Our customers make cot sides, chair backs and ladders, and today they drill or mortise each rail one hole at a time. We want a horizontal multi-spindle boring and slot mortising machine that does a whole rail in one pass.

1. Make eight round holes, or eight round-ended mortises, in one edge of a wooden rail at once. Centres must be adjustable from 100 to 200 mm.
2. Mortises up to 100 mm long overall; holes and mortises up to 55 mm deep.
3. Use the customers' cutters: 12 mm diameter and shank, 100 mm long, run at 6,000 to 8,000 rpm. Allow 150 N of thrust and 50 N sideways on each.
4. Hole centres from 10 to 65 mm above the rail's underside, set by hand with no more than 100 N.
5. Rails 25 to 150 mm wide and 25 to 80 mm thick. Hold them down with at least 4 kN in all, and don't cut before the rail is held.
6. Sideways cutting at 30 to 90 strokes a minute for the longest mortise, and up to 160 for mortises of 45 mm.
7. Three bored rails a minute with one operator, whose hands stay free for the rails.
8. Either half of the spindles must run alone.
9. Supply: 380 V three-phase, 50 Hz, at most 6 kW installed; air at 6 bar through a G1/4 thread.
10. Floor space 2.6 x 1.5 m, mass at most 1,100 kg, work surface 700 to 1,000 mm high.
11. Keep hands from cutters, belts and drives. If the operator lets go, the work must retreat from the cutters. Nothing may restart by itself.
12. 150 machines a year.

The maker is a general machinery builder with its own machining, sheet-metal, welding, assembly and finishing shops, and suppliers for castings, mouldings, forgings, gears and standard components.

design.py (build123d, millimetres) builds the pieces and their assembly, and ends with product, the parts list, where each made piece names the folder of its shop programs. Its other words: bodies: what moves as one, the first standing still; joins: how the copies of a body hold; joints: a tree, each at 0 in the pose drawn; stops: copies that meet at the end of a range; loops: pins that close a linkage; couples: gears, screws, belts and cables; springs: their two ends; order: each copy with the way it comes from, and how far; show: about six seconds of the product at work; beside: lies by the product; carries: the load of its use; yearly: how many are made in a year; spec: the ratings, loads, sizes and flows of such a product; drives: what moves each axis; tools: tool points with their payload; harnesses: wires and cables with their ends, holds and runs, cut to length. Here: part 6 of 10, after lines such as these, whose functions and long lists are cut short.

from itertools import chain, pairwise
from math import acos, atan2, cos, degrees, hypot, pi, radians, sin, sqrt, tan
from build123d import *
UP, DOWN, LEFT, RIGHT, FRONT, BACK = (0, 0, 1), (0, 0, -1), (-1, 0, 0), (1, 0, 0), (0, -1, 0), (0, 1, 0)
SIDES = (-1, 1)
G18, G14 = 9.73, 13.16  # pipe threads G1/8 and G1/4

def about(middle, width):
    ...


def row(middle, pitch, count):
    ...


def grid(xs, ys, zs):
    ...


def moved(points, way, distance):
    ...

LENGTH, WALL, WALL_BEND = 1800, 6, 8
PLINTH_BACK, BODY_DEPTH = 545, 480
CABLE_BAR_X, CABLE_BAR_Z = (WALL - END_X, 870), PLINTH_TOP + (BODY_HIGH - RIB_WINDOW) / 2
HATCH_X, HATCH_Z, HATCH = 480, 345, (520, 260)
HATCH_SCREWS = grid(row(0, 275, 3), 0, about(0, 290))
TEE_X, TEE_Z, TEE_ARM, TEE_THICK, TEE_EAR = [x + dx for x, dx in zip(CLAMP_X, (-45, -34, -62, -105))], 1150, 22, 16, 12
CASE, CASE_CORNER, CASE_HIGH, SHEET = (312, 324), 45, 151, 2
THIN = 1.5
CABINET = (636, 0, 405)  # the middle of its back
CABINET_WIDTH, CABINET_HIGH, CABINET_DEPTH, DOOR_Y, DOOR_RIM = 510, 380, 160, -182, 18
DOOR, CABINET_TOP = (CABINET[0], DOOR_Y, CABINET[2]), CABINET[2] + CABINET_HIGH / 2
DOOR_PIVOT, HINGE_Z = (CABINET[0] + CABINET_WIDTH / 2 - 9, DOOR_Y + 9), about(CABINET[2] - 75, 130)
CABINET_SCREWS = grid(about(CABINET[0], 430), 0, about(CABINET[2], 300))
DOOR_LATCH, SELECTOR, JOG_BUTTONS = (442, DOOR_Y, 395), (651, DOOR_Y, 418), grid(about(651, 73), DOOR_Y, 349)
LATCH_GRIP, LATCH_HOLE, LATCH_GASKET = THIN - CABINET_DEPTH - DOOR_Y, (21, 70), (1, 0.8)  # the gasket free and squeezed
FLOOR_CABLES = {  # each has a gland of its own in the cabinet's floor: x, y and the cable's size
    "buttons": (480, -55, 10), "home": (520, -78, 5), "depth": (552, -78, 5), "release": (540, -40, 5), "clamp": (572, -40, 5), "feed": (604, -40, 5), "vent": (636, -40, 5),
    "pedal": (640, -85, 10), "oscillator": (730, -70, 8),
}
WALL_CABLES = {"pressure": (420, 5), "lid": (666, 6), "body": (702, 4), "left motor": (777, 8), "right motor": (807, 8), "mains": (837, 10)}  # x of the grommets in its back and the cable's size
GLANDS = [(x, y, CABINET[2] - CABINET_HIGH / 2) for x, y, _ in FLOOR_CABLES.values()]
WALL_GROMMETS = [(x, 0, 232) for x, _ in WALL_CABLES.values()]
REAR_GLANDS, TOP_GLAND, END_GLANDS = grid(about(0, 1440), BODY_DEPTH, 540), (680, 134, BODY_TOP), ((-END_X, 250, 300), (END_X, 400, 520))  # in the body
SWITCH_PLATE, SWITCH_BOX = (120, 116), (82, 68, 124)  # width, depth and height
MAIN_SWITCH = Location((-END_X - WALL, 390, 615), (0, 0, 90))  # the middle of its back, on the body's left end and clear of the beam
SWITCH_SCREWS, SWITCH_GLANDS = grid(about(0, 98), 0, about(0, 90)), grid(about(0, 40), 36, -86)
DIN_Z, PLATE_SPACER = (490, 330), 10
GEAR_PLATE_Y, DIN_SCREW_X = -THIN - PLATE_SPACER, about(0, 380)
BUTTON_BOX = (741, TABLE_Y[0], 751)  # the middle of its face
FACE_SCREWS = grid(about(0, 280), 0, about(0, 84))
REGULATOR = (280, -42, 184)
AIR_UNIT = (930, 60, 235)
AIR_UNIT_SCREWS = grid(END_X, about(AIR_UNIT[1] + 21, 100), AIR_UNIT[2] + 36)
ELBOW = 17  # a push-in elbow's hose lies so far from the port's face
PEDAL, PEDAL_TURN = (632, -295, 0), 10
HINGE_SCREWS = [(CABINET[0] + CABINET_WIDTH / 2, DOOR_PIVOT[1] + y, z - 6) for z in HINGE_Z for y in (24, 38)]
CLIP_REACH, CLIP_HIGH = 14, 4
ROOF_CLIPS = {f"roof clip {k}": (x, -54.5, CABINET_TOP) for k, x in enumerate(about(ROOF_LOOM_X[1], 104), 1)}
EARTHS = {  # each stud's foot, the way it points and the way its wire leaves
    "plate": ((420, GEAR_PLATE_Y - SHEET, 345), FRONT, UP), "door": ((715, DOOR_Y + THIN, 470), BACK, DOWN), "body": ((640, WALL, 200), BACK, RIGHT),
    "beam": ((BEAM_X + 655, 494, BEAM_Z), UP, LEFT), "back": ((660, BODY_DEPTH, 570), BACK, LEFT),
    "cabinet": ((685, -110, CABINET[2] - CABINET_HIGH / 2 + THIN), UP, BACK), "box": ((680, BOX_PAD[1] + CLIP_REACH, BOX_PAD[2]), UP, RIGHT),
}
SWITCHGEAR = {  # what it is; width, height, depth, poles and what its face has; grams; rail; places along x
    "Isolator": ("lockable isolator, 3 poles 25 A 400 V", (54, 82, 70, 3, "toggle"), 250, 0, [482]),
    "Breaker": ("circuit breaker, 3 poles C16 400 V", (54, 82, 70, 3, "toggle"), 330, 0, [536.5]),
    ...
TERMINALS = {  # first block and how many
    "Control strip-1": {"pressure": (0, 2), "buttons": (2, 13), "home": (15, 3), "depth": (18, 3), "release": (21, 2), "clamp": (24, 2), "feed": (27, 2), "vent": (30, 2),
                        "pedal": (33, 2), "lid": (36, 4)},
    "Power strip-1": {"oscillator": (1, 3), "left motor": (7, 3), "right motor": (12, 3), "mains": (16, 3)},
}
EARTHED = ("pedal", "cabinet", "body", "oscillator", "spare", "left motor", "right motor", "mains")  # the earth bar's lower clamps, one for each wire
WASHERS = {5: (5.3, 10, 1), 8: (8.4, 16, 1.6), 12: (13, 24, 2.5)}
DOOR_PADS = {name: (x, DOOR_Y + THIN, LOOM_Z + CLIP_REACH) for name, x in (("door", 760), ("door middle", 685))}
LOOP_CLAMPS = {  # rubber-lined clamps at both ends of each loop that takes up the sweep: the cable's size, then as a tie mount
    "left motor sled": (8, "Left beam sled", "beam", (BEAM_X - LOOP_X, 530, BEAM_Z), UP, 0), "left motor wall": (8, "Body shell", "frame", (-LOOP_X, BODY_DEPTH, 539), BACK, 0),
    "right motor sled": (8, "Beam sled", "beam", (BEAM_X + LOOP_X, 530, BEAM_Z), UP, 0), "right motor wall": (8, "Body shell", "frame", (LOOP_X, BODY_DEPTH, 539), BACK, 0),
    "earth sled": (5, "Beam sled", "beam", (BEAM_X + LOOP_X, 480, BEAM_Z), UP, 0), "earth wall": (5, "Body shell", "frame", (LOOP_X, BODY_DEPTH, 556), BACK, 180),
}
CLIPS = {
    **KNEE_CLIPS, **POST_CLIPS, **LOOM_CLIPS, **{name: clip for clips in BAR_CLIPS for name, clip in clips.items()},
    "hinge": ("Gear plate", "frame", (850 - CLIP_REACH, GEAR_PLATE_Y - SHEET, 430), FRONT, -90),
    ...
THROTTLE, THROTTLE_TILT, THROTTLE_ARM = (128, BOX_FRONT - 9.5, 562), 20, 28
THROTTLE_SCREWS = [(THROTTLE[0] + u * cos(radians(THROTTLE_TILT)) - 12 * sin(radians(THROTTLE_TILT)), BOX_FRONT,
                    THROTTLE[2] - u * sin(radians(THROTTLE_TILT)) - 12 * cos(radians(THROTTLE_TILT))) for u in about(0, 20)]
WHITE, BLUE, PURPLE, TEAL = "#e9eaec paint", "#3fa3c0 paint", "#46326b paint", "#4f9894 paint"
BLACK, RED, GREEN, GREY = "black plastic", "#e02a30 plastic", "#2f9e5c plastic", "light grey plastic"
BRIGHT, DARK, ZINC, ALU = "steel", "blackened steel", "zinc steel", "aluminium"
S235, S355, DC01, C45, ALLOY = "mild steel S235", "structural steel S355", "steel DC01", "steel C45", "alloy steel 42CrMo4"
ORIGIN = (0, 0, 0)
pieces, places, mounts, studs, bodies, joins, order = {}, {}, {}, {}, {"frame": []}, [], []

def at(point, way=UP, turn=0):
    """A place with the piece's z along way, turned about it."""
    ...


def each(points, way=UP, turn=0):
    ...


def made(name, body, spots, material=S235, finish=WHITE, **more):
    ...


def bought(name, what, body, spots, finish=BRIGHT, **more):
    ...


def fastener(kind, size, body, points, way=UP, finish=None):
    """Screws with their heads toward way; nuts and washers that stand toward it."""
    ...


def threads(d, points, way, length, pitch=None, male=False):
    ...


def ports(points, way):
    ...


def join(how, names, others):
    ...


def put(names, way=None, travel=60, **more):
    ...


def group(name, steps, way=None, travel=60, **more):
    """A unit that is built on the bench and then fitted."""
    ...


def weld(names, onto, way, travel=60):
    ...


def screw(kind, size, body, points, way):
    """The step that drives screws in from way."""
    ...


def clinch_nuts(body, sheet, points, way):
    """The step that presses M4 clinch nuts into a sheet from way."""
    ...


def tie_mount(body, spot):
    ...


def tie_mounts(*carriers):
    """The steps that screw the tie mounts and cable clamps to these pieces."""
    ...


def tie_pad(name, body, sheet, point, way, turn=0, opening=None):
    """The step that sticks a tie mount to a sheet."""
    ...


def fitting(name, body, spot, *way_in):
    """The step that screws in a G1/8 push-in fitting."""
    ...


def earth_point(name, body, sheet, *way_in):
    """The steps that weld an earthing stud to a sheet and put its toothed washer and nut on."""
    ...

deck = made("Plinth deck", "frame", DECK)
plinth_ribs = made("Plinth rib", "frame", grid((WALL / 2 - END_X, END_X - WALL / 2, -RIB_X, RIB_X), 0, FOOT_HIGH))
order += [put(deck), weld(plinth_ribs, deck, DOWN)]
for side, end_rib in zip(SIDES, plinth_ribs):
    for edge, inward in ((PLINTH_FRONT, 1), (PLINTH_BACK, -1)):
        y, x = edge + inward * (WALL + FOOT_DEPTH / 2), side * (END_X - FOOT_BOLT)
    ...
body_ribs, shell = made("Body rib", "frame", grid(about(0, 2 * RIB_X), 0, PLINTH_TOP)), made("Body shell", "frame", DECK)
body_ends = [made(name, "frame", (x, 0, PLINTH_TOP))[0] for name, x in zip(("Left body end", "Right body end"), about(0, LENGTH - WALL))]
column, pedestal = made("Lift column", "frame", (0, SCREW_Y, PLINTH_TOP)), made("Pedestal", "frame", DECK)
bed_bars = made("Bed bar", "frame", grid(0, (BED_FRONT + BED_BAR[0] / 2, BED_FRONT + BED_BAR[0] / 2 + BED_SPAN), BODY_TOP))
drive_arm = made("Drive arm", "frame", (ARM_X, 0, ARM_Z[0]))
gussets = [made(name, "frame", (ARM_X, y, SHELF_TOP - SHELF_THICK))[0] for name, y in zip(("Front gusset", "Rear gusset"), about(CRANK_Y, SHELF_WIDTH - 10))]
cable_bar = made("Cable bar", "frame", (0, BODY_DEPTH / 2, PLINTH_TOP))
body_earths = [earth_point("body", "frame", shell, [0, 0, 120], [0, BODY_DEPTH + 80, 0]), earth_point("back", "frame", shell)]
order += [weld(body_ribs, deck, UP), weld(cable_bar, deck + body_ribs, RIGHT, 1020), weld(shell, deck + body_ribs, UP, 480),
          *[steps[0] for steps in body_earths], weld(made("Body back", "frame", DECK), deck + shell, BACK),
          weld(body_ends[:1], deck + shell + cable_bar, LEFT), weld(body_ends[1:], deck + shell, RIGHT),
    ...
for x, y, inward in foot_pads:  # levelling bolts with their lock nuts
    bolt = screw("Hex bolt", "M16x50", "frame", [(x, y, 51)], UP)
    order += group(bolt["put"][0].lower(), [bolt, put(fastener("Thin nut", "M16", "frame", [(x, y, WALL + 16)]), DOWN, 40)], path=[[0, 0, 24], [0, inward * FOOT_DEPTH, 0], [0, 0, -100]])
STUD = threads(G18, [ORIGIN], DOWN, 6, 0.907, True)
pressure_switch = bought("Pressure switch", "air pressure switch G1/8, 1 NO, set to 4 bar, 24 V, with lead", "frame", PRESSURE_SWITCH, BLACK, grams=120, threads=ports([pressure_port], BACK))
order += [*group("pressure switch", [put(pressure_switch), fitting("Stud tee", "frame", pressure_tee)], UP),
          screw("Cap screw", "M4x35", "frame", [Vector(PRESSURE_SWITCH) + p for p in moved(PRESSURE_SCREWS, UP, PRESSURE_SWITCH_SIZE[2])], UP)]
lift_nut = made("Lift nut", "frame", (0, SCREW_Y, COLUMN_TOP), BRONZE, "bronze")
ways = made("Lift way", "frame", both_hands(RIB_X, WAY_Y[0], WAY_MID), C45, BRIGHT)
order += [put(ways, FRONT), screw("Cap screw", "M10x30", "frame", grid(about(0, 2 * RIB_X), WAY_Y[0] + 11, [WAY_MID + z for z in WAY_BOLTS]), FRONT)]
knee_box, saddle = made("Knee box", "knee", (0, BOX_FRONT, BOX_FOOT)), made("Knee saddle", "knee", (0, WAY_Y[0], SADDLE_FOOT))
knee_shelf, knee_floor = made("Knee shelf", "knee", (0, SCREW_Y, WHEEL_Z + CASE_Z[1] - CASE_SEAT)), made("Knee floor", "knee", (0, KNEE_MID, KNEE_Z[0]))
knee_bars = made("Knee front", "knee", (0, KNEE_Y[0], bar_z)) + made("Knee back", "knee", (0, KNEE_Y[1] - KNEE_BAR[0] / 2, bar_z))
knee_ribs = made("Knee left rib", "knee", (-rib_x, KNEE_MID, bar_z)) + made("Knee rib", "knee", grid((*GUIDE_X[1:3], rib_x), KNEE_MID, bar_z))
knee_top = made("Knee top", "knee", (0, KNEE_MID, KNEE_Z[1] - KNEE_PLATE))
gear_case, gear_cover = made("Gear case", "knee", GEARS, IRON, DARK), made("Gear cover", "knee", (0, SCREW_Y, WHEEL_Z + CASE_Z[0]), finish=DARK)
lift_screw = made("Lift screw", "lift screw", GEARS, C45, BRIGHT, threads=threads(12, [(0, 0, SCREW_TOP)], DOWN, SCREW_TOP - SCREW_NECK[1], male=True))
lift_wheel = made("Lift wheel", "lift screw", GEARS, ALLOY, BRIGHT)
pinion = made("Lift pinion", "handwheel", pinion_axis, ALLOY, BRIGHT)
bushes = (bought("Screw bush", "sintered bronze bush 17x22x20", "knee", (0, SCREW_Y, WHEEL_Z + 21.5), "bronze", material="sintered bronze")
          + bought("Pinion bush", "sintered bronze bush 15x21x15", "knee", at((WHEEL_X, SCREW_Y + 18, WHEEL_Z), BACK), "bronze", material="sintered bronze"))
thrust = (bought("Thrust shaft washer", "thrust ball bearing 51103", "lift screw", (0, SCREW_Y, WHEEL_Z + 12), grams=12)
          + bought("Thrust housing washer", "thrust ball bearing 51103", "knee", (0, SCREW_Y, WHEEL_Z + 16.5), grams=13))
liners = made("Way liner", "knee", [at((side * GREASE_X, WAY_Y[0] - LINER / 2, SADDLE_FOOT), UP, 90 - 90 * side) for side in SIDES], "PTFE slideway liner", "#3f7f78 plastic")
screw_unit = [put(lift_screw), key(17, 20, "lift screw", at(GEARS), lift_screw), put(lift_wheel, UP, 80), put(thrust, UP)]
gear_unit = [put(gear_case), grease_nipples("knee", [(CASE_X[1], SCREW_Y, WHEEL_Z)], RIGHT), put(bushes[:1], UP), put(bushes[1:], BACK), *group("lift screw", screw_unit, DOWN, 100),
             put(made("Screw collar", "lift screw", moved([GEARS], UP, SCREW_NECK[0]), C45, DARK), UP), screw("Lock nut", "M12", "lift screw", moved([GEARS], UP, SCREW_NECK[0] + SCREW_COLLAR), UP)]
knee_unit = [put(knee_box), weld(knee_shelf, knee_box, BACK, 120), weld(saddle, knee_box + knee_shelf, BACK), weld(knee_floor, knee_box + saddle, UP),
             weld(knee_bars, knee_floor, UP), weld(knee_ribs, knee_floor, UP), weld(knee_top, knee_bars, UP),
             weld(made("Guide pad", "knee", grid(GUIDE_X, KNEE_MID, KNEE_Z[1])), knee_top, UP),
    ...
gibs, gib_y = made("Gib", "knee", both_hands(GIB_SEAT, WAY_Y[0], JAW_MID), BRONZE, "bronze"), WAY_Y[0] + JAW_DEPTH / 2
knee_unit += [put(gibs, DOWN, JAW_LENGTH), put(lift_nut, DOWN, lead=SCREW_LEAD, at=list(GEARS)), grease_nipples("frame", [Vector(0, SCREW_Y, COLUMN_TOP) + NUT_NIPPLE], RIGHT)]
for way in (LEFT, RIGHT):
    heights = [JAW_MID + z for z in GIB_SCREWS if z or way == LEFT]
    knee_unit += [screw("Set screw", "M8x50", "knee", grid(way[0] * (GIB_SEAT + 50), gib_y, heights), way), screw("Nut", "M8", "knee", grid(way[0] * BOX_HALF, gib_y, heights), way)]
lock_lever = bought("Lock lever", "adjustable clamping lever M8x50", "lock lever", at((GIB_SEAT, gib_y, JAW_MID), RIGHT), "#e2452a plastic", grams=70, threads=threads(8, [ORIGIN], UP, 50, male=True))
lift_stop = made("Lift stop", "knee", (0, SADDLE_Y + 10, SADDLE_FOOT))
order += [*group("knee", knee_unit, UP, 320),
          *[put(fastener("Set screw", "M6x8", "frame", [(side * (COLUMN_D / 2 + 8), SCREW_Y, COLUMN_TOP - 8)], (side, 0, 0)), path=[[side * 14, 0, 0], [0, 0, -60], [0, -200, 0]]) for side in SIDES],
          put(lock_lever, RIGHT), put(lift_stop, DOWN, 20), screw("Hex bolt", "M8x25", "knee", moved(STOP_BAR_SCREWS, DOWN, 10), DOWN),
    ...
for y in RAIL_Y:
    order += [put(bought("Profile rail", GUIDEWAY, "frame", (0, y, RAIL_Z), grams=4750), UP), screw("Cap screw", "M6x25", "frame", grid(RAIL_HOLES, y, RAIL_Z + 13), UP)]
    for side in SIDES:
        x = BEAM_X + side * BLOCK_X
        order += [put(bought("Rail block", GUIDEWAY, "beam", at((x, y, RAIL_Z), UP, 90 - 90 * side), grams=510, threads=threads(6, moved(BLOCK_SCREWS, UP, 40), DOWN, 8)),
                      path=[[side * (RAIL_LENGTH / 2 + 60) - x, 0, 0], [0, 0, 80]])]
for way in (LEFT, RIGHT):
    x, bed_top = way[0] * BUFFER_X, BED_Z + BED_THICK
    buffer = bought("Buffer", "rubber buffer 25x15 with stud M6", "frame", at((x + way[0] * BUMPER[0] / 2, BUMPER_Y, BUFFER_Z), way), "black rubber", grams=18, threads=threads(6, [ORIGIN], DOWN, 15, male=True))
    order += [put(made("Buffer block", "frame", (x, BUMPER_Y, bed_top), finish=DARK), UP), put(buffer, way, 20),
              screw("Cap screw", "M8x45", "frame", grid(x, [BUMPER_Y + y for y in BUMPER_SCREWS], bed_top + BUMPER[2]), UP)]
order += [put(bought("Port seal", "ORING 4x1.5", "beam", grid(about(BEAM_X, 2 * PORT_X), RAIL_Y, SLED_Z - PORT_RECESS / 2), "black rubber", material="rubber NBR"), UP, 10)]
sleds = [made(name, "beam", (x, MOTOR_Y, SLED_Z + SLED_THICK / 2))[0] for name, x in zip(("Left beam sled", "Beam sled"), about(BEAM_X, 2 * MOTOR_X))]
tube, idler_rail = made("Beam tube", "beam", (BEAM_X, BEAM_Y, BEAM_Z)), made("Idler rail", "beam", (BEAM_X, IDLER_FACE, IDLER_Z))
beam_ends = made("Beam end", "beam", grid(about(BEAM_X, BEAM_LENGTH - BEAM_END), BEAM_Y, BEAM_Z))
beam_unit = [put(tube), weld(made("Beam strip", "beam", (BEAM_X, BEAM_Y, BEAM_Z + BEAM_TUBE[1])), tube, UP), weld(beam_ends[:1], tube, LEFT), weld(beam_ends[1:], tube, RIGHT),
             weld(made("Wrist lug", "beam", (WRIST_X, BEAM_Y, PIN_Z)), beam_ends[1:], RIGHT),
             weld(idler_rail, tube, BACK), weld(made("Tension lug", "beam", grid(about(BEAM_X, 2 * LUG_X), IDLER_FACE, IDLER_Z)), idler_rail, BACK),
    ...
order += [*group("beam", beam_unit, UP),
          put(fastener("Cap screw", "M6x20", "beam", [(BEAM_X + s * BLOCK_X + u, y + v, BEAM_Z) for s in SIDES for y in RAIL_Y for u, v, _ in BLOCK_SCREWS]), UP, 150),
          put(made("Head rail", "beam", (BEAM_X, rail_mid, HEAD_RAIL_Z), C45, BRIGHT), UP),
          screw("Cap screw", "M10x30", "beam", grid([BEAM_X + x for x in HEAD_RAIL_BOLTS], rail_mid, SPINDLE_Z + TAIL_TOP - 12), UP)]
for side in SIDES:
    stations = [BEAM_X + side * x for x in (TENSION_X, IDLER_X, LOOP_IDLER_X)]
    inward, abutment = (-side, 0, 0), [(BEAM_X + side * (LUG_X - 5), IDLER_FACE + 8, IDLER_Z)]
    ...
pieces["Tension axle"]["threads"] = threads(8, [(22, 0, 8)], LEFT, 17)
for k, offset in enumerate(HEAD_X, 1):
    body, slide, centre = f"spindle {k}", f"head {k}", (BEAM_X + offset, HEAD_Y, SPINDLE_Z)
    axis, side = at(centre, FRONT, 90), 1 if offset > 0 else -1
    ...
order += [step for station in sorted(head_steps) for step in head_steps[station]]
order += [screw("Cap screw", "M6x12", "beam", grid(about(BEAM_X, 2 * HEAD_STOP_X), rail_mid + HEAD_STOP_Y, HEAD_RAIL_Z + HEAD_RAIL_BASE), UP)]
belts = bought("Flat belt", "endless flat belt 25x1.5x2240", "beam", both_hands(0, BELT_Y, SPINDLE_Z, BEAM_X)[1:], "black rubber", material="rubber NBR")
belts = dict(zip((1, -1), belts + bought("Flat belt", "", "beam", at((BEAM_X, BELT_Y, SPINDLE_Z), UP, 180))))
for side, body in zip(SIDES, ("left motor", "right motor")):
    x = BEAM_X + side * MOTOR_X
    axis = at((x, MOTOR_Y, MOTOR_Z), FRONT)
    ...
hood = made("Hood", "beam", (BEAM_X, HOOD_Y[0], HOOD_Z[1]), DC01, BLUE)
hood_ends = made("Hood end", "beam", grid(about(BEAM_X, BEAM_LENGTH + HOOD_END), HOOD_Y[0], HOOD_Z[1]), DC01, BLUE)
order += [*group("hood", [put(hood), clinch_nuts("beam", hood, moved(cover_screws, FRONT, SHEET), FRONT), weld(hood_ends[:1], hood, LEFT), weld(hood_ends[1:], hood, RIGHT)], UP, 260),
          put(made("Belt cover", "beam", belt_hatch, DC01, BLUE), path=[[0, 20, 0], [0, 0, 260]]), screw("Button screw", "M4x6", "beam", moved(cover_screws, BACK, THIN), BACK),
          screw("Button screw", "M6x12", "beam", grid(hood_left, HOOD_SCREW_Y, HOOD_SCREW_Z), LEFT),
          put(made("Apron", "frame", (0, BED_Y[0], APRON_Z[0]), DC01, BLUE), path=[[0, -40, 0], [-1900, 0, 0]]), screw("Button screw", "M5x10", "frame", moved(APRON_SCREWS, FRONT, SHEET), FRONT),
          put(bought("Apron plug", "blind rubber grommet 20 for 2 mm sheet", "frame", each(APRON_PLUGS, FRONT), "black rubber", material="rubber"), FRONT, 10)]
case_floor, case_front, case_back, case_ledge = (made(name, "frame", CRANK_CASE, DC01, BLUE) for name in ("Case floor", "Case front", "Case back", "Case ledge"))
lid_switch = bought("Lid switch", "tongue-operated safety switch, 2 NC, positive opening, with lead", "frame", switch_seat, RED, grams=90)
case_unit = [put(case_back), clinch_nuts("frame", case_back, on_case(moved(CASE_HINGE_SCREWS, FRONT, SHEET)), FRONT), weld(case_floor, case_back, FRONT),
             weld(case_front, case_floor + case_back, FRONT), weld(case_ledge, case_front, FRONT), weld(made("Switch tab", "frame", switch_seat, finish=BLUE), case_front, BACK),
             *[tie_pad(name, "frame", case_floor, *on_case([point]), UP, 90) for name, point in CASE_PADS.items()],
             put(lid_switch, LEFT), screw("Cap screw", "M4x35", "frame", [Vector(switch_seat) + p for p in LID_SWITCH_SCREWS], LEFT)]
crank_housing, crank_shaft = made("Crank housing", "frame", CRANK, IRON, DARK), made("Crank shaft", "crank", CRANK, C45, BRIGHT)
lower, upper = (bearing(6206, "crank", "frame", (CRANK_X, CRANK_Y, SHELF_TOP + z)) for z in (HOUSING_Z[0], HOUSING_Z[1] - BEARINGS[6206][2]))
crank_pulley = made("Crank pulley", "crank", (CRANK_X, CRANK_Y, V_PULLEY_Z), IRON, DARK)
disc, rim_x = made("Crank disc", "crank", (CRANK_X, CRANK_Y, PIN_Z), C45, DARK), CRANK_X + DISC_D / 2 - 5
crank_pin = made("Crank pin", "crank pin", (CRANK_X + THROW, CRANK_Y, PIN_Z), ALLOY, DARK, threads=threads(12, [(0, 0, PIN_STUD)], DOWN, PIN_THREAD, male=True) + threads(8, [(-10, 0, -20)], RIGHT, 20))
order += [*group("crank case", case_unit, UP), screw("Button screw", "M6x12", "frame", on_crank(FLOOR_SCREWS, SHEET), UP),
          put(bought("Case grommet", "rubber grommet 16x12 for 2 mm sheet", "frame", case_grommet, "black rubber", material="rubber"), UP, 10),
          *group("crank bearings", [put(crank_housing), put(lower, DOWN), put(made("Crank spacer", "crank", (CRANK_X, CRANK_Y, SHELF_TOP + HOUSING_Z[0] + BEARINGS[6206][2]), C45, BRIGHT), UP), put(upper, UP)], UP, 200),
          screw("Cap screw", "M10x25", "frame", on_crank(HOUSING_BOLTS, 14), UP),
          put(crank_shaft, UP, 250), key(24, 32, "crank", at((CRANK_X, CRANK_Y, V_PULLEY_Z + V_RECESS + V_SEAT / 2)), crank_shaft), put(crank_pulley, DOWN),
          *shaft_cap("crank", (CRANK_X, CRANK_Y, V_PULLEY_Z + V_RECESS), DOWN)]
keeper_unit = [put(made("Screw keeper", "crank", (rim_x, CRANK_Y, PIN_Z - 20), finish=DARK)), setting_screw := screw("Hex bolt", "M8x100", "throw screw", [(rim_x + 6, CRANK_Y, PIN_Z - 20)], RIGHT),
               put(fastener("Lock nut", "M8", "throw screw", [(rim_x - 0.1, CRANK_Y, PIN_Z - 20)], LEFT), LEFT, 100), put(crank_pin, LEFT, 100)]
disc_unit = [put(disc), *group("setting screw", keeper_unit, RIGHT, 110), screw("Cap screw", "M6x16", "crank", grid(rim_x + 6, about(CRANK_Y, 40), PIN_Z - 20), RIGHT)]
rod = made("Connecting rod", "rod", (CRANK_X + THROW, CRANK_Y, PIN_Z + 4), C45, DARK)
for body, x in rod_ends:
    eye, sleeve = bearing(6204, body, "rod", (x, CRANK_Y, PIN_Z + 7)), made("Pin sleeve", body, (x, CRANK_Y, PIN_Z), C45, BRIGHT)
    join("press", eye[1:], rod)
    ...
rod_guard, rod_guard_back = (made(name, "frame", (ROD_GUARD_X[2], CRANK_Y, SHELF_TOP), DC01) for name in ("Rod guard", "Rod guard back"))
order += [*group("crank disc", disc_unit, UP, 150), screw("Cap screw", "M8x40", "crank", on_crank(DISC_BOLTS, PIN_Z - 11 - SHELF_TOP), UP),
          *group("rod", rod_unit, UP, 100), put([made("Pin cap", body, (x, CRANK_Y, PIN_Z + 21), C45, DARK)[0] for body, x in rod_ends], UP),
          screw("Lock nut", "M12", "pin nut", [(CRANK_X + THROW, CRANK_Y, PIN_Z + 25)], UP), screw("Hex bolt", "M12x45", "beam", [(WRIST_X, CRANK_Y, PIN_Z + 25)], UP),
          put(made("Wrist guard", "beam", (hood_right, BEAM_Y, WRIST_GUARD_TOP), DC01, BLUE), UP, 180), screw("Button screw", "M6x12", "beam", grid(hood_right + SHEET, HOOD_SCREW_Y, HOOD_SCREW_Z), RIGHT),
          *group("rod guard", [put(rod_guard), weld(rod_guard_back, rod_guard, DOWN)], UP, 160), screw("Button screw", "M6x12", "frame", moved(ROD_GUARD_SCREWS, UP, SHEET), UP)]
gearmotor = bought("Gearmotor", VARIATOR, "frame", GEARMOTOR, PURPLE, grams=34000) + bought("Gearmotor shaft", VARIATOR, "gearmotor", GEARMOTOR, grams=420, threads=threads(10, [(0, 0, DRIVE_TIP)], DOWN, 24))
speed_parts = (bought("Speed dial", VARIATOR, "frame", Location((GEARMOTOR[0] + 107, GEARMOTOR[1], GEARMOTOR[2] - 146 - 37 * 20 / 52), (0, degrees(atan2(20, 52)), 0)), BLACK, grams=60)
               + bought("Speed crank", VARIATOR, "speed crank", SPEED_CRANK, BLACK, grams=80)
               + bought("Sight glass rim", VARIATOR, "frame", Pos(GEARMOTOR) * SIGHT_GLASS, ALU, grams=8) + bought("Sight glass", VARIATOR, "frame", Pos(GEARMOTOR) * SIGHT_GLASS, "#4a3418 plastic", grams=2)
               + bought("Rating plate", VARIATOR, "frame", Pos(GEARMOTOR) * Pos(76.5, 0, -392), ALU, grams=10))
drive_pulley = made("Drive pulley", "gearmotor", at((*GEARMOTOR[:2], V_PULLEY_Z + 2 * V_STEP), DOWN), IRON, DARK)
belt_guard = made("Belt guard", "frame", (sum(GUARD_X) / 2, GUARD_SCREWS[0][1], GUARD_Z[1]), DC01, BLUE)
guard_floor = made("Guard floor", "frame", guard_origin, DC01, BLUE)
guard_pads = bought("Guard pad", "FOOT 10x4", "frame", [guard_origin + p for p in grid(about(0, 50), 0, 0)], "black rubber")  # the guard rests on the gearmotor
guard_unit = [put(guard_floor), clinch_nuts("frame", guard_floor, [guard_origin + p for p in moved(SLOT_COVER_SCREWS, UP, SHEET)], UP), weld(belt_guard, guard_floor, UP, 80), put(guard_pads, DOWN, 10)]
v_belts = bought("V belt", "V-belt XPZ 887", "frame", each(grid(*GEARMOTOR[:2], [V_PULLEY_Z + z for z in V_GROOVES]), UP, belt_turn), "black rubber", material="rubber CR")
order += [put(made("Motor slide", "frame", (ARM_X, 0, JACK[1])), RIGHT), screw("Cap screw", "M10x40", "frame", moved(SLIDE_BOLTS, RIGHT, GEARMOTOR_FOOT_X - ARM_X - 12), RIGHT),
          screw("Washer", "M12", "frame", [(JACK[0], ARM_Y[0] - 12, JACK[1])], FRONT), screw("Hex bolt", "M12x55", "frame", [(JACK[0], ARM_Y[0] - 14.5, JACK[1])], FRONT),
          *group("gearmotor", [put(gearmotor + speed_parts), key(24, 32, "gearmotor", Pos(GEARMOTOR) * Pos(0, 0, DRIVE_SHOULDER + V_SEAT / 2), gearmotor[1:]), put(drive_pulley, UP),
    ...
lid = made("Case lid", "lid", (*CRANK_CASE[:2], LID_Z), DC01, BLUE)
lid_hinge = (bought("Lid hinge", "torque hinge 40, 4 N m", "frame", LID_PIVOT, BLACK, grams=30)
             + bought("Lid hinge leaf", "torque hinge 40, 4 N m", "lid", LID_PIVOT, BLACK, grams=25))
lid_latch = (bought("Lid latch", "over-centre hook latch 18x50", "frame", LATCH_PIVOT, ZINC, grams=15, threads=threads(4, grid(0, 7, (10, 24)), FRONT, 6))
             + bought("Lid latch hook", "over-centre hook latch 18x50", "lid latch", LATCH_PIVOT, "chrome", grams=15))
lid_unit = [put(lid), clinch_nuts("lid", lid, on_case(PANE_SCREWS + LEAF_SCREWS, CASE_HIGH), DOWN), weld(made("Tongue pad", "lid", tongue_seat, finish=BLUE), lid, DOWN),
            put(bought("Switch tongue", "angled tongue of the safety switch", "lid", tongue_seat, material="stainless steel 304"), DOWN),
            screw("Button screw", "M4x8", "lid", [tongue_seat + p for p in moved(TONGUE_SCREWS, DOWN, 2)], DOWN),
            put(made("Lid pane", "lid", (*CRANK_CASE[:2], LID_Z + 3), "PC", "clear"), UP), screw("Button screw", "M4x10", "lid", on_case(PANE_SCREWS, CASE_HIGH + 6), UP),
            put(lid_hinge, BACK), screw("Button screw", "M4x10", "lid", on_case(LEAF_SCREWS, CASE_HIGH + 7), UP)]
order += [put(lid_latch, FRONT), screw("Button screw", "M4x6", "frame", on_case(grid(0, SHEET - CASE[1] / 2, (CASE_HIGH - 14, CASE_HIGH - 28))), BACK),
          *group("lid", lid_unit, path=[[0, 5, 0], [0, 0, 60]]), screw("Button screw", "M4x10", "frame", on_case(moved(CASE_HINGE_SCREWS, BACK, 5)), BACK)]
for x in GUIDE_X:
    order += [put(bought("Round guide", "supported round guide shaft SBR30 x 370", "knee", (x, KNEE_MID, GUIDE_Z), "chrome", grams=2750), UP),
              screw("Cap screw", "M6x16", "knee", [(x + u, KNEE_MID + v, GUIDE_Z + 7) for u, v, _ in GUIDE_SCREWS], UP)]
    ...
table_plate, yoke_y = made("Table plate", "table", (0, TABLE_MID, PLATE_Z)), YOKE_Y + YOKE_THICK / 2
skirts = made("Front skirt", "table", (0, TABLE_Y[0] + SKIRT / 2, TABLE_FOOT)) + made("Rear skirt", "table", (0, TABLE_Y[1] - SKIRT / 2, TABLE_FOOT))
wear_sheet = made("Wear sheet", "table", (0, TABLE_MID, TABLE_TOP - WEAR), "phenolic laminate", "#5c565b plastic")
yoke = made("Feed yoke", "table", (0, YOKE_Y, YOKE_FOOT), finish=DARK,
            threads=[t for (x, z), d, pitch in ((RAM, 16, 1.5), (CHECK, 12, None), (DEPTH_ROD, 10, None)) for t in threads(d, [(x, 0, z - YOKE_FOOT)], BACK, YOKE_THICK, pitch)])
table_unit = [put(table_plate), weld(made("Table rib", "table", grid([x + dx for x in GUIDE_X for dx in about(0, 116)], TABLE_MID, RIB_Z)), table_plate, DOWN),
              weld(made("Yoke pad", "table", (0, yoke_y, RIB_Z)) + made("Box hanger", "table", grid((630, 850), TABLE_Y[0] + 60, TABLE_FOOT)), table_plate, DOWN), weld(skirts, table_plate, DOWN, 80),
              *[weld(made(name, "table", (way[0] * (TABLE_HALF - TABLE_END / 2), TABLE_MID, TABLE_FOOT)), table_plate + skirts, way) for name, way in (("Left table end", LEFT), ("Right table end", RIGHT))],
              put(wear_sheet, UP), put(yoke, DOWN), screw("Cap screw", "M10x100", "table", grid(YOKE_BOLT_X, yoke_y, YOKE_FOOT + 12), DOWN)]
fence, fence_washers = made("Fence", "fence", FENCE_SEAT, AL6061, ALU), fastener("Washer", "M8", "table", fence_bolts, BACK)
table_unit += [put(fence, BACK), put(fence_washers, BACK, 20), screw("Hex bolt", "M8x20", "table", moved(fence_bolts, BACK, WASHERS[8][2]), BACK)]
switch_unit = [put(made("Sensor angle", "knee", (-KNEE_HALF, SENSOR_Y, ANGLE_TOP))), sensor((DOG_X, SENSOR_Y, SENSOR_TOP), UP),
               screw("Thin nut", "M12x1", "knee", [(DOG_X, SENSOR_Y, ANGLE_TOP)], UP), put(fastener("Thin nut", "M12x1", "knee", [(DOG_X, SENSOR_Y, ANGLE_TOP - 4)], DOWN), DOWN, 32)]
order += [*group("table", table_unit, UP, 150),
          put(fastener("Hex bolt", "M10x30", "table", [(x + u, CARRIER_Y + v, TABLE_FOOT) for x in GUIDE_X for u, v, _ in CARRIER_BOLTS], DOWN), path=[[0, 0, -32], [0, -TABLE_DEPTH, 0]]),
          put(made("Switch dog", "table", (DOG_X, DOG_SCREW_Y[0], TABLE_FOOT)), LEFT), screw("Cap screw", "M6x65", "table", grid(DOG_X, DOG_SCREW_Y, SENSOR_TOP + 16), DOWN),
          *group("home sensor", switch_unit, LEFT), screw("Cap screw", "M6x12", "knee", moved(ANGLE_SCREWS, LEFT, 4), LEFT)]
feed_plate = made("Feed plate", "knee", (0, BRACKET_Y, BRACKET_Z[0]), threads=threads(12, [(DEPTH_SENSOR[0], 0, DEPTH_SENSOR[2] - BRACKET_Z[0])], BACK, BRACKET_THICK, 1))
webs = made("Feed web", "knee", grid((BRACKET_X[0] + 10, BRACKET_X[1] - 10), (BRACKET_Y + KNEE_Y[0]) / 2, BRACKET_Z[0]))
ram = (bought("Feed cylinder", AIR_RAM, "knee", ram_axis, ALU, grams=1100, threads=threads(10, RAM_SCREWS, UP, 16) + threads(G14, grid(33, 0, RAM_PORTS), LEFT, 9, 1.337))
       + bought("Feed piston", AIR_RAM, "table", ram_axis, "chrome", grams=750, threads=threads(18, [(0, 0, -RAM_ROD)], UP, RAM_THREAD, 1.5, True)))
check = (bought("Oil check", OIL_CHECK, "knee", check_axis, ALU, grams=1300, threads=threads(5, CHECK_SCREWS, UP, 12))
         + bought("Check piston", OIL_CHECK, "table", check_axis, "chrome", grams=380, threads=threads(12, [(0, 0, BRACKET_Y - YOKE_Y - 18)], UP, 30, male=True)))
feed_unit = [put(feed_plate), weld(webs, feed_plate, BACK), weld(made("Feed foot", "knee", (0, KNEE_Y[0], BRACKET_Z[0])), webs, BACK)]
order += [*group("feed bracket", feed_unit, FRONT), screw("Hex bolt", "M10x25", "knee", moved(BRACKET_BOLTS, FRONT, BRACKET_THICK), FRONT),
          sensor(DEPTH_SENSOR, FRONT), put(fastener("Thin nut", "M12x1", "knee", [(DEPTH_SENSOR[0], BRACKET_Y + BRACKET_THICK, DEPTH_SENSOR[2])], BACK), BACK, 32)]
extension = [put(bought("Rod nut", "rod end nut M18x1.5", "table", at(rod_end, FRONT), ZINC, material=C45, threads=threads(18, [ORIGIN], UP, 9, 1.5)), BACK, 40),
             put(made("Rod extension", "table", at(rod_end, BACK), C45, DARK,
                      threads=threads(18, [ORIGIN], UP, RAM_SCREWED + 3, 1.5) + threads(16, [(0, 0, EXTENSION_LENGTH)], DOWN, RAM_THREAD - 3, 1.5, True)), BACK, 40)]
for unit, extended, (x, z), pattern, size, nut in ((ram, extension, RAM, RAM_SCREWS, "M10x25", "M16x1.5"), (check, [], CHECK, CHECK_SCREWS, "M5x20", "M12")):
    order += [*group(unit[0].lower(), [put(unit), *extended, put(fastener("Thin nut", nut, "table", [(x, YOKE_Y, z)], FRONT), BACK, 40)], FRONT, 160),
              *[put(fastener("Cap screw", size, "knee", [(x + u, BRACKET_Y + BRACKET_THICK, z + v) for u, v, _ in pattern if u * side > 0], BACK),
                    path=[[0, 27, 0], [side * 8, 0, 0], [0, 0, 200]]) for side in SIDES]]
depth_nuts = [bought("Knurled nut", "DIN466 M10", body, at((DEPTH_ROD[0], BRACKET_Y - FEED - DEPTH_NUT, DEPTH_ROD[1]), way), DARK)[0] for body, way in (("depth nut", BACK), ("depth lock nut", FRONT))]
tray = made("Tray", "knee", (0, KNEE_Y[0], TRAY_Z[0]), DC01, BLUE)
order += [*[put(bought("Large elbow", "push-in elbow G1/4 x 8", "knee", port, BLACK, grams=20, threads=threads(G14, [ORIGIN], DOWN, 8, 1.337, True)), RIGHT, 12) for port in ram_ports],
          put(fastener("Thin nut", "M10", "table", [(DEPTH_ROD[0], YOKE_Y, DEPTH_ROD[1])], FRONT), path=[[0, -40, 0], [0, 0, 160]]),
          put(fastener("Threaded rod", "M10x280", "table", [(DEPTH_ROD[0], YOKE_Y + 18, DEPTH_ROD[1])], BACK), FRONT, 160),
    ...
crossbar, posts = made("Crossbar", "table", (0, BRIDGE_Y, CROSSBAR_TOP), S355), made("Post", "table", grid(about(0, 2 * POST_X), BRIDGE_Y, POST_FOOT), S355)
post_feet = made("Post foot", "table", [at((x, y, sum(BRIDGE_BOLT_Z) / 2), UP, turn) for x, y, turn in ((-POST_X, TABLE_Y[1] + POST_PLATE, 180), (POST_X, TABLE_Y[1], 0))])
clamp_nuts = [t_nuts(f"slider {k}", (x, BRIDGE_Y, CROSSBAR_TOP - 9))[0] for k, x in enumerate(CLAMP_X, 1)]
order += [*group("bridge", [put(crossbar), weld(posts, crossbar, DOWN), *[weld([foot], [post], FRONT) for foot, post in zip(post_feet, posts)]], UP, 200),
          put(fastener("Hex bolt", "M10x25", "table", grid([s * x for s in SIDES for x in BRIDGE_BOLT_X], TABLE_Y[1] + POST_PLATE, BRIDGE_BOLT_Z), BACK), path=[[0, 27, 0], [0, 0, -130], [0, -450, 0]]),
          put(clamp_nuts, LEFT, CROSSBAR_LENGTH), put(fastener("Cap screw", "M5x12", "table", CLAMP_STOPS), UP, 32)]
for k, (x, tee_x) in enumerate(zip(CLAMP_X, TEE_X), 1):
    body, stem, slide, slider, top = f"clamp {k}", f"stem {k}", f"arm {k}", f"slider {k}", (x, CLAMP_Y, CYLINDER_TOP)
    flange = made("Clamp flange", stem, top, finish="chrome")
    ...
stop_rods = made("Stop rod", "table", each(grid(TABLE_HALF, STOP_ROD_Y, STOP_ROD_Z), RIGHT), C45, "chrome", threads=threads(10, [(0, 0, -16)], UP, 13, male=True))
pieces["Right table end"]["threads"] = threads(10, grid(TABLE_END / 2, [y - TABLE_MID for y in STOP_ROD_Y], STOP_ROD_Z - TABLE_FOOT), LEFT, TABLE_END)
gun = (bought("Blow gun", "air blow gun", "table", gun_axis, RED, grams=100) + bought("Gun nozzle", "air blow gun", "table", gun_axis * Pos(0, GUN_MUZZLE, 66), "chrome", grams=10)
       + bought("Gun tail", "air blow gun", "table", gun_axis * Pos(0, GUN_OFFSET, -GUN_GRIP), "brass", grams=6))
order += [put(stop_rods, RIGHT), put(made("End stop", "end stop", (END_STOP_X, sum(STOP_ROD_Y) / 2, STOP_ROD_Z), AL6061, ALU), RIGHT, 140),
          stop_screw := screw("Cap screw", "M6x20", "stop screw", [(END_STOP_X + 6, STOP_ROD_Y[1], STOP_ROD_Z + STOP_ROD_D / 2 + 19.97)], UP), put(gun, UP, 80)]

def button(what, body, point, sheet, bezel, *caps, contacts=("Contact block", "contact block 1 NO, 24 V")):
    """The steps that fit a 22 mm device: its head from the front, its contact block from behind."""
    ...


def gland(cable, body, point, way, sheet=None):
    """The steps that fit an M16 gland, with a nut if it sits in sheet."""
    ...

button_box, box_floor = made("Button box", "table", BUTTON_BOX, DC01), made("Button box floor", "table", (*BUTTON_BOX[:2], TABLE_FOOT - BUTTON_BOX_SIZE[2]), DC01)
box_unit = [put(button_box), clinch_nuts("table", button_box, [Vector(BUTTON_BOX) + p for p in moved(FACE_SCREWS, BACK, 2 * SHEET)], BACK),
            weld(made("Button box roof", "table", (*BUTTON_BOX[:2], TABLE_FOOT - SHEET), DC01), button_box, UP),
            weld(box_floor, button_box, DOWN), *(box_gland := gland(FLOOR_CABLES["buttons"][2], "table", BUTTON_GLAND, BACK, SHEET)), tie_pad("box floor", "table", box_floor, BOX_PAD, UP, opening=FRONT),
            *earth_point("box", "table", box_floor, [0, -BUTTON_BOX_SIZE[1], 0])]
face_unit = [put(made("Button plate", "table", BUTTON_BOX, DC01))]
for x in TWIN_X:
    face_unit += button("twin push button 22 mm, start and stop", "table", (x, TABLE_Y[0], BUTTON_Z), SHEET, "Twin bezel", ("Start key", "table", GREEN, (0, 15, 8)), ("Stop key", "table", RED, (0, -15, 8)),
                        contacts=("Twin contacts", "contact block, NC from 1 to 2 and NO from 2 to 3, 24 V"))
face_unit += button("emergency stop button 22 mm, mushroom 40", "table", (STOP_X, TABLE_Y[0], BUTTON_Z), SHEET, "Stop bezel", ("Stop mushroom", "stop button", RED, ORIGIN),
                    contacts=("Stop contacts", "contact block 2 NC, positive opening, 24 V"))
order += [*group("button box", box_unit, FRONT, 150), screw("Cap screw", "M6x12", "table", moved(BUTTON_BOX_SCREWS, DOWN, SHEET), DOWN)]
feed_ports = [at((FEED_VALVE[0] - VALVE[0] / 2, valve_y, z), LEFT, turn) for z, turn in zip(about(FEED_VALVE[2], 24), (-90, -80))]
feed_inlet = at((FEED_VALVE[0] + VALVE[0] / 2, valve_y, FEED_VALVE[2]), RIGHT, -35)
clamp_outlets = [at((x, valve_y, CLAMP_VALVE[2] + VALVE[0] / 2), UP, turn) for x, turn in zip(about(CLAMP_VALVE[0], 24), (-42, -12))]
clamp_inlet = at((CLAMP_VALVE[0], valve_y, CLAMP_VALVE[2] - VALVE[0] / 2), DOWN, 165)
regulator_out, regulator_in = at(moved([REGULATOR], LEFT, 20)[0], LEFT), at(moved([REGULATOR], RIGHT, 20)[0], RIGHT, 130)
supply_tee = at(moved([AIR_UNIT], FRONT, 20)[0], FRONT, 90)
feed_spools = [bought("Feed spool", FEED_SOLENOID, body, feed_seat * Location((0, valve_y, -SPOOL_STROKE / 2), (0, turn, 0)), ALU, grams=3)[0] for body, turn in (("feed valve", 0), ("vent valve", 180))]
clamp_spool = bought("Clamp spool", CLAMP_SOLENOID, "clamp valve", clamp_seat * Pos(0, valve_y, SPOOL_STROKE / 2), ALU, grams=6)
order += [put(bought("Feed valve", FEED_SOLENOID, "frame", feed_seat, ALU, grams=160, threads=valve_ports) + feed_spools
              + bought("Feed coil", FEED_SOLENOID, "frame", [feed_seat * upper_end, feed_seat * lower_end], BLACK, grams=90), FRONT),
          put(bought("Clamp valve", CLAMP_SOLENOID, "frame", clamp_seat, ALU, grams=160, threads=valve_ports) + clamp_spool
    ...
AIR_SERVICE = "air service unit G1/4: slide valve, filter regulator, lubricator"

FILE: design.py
order += [put(bought("Air unit", AIR_SERVICE, "frame", AIR_UNIT, BLACK, grams=520, threads=ports([(0, -20, 0)], BACK) + ports([(20, 42, -6)], LEFT) + threads(G14, [(0, 110, 0)], FRONT, 13, 1.337))
              + bought("Air bowl", AIR_SERVICE, "frame", grid(AIR_UNIT[0], (AIR_UNIT[1], AIR_UNIT[1] + 42), AIR_UNIT[2] - 26), "#9a948e plastic", grams=40), RIGHT),
          screw("Button screw", "M5x10", "frame", moved(AIR_UNIT_SCREWS, RIGHT, 2), RIGHT)]
for spot in (at(moved([REGULATOR], FRONT, 20)[0], FRONT), at((AIR_UNIT[0] + 20, AIR_UNIT[1] + 42, AIR_UNIT[2] - 6), RIGHT, 90)):
    order += [put(bought("Gauge", "pressure gauge 40, 10 bar", "frame", spot, BLACK, grams=50, threads=STUD)
                  + bought("Gauge dial", "pressure gauge 40, 10 bar", "frame", spot * Pos(0, 0, 23), "white plastic", grams=2), tuple(spot.z_axis.direction), 20)]
order += [fitting(name, "frame", spot, [0, -80, 0]) for name, spot in zip(("Elbow", "Throttle elbow"), clamp_outlets[::-1])]
pieces["Throttle elbow"]["bought"] = "push-in elbow G1/8 x 8 with one-way flow control, throttled toward the hose"
order += [fitting("Elbow", "frame", spot) for spot in (*feed_ports, feed_inlet, clamp_inlet, regulator_out)] + [fitting("Stud tee", "frame", spot) for spot in (regulator_in, supply_tee)]
throttle_place = Location(THROTTLE, (0, THROTTLE_TILT, 0))
throttle = bought("Throttle", "in-line one-way flow control valve for 8 mm hose", "knee", throttle_place, BLACK, grams=30)
coiled_hose = bought("Coiled hose", "coiled air hose PU 8x5", "frame", ORIGIN, "black rubber", material="rubber PU", grams=160)
order += [put(throttle, FRONT, 20), put(fastener("Cap screw", "M4x25", "knee", moved(THROTTLE_SCREWS, FRONT, 19), FRONT), FRONT, 27), put(coiled_hose, in_place="threaded")]
order += tie_mounts("Knee floor", "Post", "Crossbar", "Plinth deck", "Body shell", "Beam sled", "Left beam sled")
last_clip = order[-1]["put"][0]

# ---- Cabinet: its seams and bend reliefs are welded tight
cabinet, plate_face = made("Cabinet shell", "frame", CABINET, DC01), GEAR_PLATE_Y - SHEET
cabinet_floor = made("Cabinet floor", "frame", (CABINET[0], 0, CABINET[2] - CABINET_HIGH / 2), DC01)
grommets = {name: bought(f"Grommet for {cable}", f"rubber sealing grommet 16x{cable} for 1.5 mm sheet", "frame", at(point, FRONT), "black rubber", material="rubber")[0]
            for (name, (_, cable)), point in zip(WALL_CABLES.items(), WALL_GROMMETS)}
cabinet_unit = [put(cabinet), weld(made("Cabinet roof", "frame", Location((CABINET[0], 0, CABINET_TOP), (0, 180, 0)), DC01), cabinet, UP),
                weld(cabinet_floor, cabinet, DOWN), *earth_point("cabinet", "frame", cabinet_floor, [0, 0, 20], [0, -CABINET_DEPTH, 0]), put(list(grommets.values()), FRONT, 10)]
for name, point in ROOF_CLIPS.items():  # screwed through the roof
    mounts[name] = tie_mount("frame", at(moved([point], DOWN, THIN)[0], DOWN, 180))
    cabinet_unit += [screw("Button screw", "M4x8", "frame", [point], UP), put([mounts[name]], path=[[0, 0, -60], [0, -CABINET_DEPTH, 0]]),
                     screw("Nut", "M4", "frame", moved([point], DOWN, THIN + 2), DOWN)]
floor_glands = {name: gland(cable, "frame", point, DOWN, THIN) for (name, (*_, cable)), point in zip(FLOOR_CABLES.items(), GLANDS)}

body_glands = {"left motor": gland(8, "frame", REAR_GLANDS[0], BACK), "right motor": gland(8, "frame", REAR_GLANDS[1], BACK),
               "mains": gland(10, "frame", END_GLANDS[0], LEFT), "lid": gland(6, "frame", END_GLANDS[1], RIGHT), "pressure": gland(5, "frame", TOP_GLAND, UP)}
gear_plate = made("Gear plate", "frame", (CABINET[0], GEAR_PLATE_Y, CABINET[2]), "galvanised steel DX51D", ZINC)
rail_screws = grid([CABINET[0] + x for x in DIN_SCREW_X], plate_face, DIN_Z)
plate_holes = rail_screws + [point for piece, _, point, _, _ in CLIPS.values() if piece == "Gear plate"]
gear_unit = [put(gear_plate), clinch_nuts("frame", gear_plate, moved(plate_holes, BACK, SHEET), BACK), *earth_point("plate", "frame", gear_plate),
             put(din_rails := bought("Din rail", "DIN rail 35x7.5 x 410", "frame", grid(CABINET[0], plate_face, DIN_Z), ZINC, material=DC01), FRONT),
             screw("Button screw", "M4x6", "frame", moved(rail_screws, FRONT, 1), FRONT), *tie_mounts("Gear plate")]
for name, (what, size, grams, rail, stations) in SWITCHGEAR.items():
    devices = bought(name, what, "frame", grid(stations, plate_face - 7.5, DIN_Z[rail]), GREY, grams=grams, material="PA6 V0")
    join("snap", devices, [din_rails[rail]])
    gear_unit += [put(devices, FRONT, 20)]
order += [*group("cabinet", cabinet_unit + [*chain(*floor_glands.values())], FRONT, 250), *chain(*body_glands.values()),
          put(bought("Plate spacer", "steel spacer 6.4x16x10", "frame", each(moved(CABINET_SCREWS, FRONT, THIN), FRONT), ZINC, material=S235), FRONT, 200),
          *group("switchgear", gear_unit, FRONT, 280), screw("Cap screw", "M6x20", "frame", moved(CABINET_SCREWS, BACK, plate_face), FRONT)]
ISOLATOR = "enclosed lockable main switch, 3 poles 25 A 400 V, IP65"
SWITCH_KNOB = (MAIN_SWITCH * Pos(0, SWITCH_BOX[1] + 6, 0)).position
main_switch = (bought("Main switch", ISOLATOR, "frame", MAIN_SWITCH, GREY, grams=330, material="PC V0")
               + bought("Main switch knob", ISOLATOR, "main switch", at(SWITCH_KNOB, LEFT), RED, grams=25, material="PA6 V0"))
switch_ears = [(MAIN_SWITCH * Pos(p)).position for p in moved(SWITCH_SCREWS, BACK, 4)]
order += [put(main_switch, LEFT), screw("Washer", "M5", "frame", switch_ears, LEFT), screw("Button screw", "M5x10", "frame", moved(switch_ears, LEFT, WASHERS[5][2]), LEFT)]

# ---- Pedal, button plate, door and rear covers
pedal_place = at(PEDAL, UP, PEDAL_TURN)
treadle_place = pedal_place * Pos(0, -102, 36)
pedal = bought("Pedal base", "foot switch 24 V", "frame", pedal_place, TEAL, grams=600) + bought("Pedal treadle", "foot switch 24 V", "treadle", treadle_place, TEAL, grams=150)
door = made("Cabinet door", "door", DOOR, DC01)
door_seal = bought("Door seal", "self-adhesive hollow EPDM door seal 10x24", "door", moved([DOOR], BACK, THIN), "black rubber", material="rubber EPDM")
join("glue", door_seal, door)
sealant = bought("Hinge sealant", "silicone sealant", "frame", grid(*DOOR_PIVOT, HINGE_Z), "white plastic", material="silicone")
join("glue", sealant, cabinet)
door_unit = [put(door)]
for z in HINGE_Z:
    hinge = (bought("Door hinge", "concealed cabinet hinge", "frame", (*DOOR_PIVOT, z), ZINC, material=S235, threads=threads(4, grid(7.5, (24, 38), -6), LEFT, 7.5))
             + bought("Door knuckle", "concealed cabinet hinge", "door", (*DOOR_PIVOT, z), WHITE, material=S235))
    join("weld", hinge[1:], door)
    door_unit += [put(hinge, BACK)]
CAM_PIVOT = (DOOR_LATCH[0], DOOR_Y, DOOR_LATCH[2] - 20)
door_latch = (bought("Door latch", "flush cam latch 25x78", "door", DOOR_LATCH, "#77756f plastic", grams=70, threads=threads(4, [(0, 16, 15)], FRONT, 10))
              + bought("Latch cam", "flush cam latch 25x78", "door latch", CAM_PIVOT, RED, grams=25, threads=threads(5, [(0, LATCH_GRIP + 2.5, 0)], FRONT, 12)))
door_unit += [*earth_point("door", "door", door), *[tie_pad(name, "door", door, point, BACK) for name, point in DOOR_PADS.items()], put(door_seal, BACK),
              put(bought("Latch gasket", "EPDM gasket of the cam latch", "door", DOOR_LATCH, "black rubber", material="rubber EPDM"), FRONT), put(door_latch, FRONT),
              put(bought("Latch stirrup", "stirrup of the cam latch", "door", moved([DOOR_LATCH], UP, 15), ZINC, material=DC01), BACK),
              screw("Button screw", "M4x8", "door", [(DOOR_LATCH[0], DOOR_Y + 18.5, DOOR_LATCH[2] + 15)], BACK),
              put(bought("Latch tongue", "ramped tongue of the cam latch", "door latch", CAM_PIVOT, ZINC, material="zinc"), BACK),
              screw("Button screw", "M5x10", "door latch", moved([CAM_PIVOT], BACK, LATCH_GRIP + 3), BACK),
              *button("selector switch 22 mm, two positions", "door", SELECTOR, THIN, "Selector bezel", ("Selector knob", "selector", BLACK, ORIGIN)),
              *[step for point in JOG_BUTTONS for step in button("push button 22 mm, green", "door", point, THIN, "Jog bezel", ("Jog cap", "door", GREEN, ORIGIN))]]
order += [put(pedal, FRONT), *group("button plate", face_unit, FRONT), screw("Button screw", "M4x8", "table", [tuple(Vector(BUTTON_BOX) + p) for p in FACE_SCREWS], FRONT),
          *group("door", door_unit, turn={"at": [DOOR_LATCH[0] - 31, DOOR_PIVOT[1] + 46, CABINET[2]], "axis": list(DOWN), "angle": 6.5}, path=[[24, 0, 0], [0, -80, 0]]),
          put(fastener("Button screw", "M4x8", "frame", HINGE_SCREWS, RIGHT), RIGHT, 9), put(sealant, in_place="poured"),
          put(made("Rear cover", "frame", grid(about(0, 2 * HATCH_X), BODY_DEPTH, HATCH_Z), DC01), BACK),
          screw("Button screw", "M6x10", "frame", [(s * HATCH_X + u, BODY_DEPTH + SHEET, HATCH_Z + w) for s in SIDES for u, _, w in HATCH_SCREWS], BACK)]

# ================================================================ Hoses and cables

FREE_LENGTHS = {  # of each harness, from one end or hold to the next
    "Air main": [720], "Feed supply": [315], "Clamp supply": [149], "Feed forward": [640], "Feed return": [250], "Throttled return": [295],
    "Clamp 1 down": [325], "Clamp 1 up": [390], "Clamp 2 down": [320], "Link 1 down": [98, 140, 140, 98], "Clamp 2 up": [440], "Link 1 up": [99, 140, 140, 99],
    "Clamp 3 down": [300], "Link 2 down": [148, 140, 148], "Clamp 3 up": [405], "Link 2 up": [149, 140, 149], "Clamp 4 down": [320], "Link 3 down": [141, 140, 141],
    "Clamp 4 up": [440], "Link 3 up": [142, 140, 142], "Clamp line": [149, 230, 70], "Bridge down": [70, 520, 80, 80, 106, 80, 98], "Bridge up": [133, 234, 181, 525, 80, 80, 119, 80, 100],
    "Button cable": [20, 540, 755, 104, 98, 125, 70, 120, 60, 60, 70], "End switch leads": [332, 141, 141, 141, 718, 142, 108, 260, 172, 108],
    "Valve leads": [145, 191, 200, 218, 88, 420, 190, 98, 220, 102, 158, 99, 128, 103], "Pressure switch lead": [140, 550, 95], "Lid switch lead": [120, 71, 530, 610, 95],
    "Pedal cord": [820, 28, 90, 100], "Oscillator cable": [410, 28, 80, 90],
    "Left motor cable": [325, 400, 180, 520, *[140] * 8, 330, 13, 90, 125], "Right motor cable": [325, 400, 180, 660, 140, 360, 13, 90, 145],
    "Beam earth": [55, 350, 60], "Body earth": [100, 35, 56], "Cabinet earth": [115], "Supply cable": [495], "Mains cable": [310, 196, *[140] * 10, 375, 13, 90, 170],
    "Cabinet wiring": [375, 80, 125, 140, 115, 90],
}
harnesses = []

def place_of(copy):
    name, _, number = copy.rpartition("-")
    return places[name][int(number) - 1]


def point_on(copy, point, way):
    """A point and a direction of a piece, where that copy stands."""
    place = place_of(copy)
    return [[round(v, 3) for v in vector] for vector in ((place * Pos(*point)).position, (place * Pos(*way)).position - place.position)]


def end(copy, by, point, way, **more):
    return {"on": copy, "by": by, **dict(zip(("at", "out"), point_on(copy, point, way))), **more}


def mouth(spot, side=1):
    """The hose socket of the elbow or tee that is screwed in there."""
    copy = next(f"{name}-{k}" for name in ("Elbow", "Throttle elbow", "Large elbow", "Stud tee") for k, place in enumerate(places[name], 1) if place is spot)
    return end(copy, "fitting", (side * TEE_ARM, 0, ELBOW), (side, 0, 0))


def arm(copy, way, length=TEE_ARM):
    return end(copy, "fitting", [length * w for w in way], way)


def tied(clip, bundle, aside=0):
    return {"tie": mounts[clip], **dict(zip(("at", "along"), point_on(mounts[clip], (0, CLIP_REACH + aside, CLIP_HIGH + bundle / 2 + 0.3), RIGHT)))}


def clamped(name):
    return {"by": mounts[name], **dict(zip(("at", "along"), point_on(mounts[name], (0, CLIP_REACH, LOOP_CLAMPS[name][0] / 2 + 2), RIGHT)))}


def on_bar(start, d, aside):
    """Ties round a cable and the bar in the body, from start on to the right."""
    return {f"bar {k}": {"tie": cable_bar[0], "at": [x, BODY_DEPTH / 2 + aside, CABLE_BAR_Z + WALL + d / 2 + 0.3], "along": list(RIGHT)} for k, x in enumerate(range(start, 700, 140), 1)}


def lug(name):
    """The ring terminal on an earthing stud."""
    point, way, out = EARTHS[name]
    return {"on": studs[name], "by": "ring M5", "at": list(moved([point], way, 1)[0]), "out": list(out), "row": list(way)}


def gripped(steps):
    copy = steps[0]["put"][0]
    return {"by": copy, **dict(zip(("at", "along"), point_on(copy, (0, 0, 8.5), UP)))}


def sealed(name):
    """The grommet that closes on a cable in the cabinet's back."""
    return {"by": grommets[name], **dict(zip(("at", "along"), point_on(grommets[name], (0, 0, THIN / 2), UP)))}


def poles(copy, way, first=0, count=None):
    """The upper or lower terminals of a device on a rail."""
    width, high, _, number, _ = SWITCHGEAR[copy.rpartition("-")[0]][1]
    xs, z = row(0, width / number, number)[first:first + (count or number)], way[2] * high / 2
    return end(copy, "ferrule", (sum(xs) / len(xs), -20, z), way, row=list(RIGHT), pins={str(k): point_on(copy, (x, -20, z), way)[0] for k, x in enumerate(xs, 1)})


def terminals(name, way=DOWN):
    return next(poles(strip, way, *blocks[name]) for strip, blocks in TERMINALS.items() if name in blocks)


def earth_clamp(name):
    return poles("Earth bar-1", DOWN, EARTHED.index(name), 1)


def line(kind, d, start, stop, cores=(), first=1):
    """A hose, or a cable with its cores as (net, colour, amps); at its stop they take the pins from first on."""
    cores = [[net, str(k + 1), str(k + first), colour, amps] for k, (net, colour, amps) in enumerate(cores)]
    return {"kind": kind, "d": d, "from": start, "to": stop, **({"cores": cores} if cores else {})}
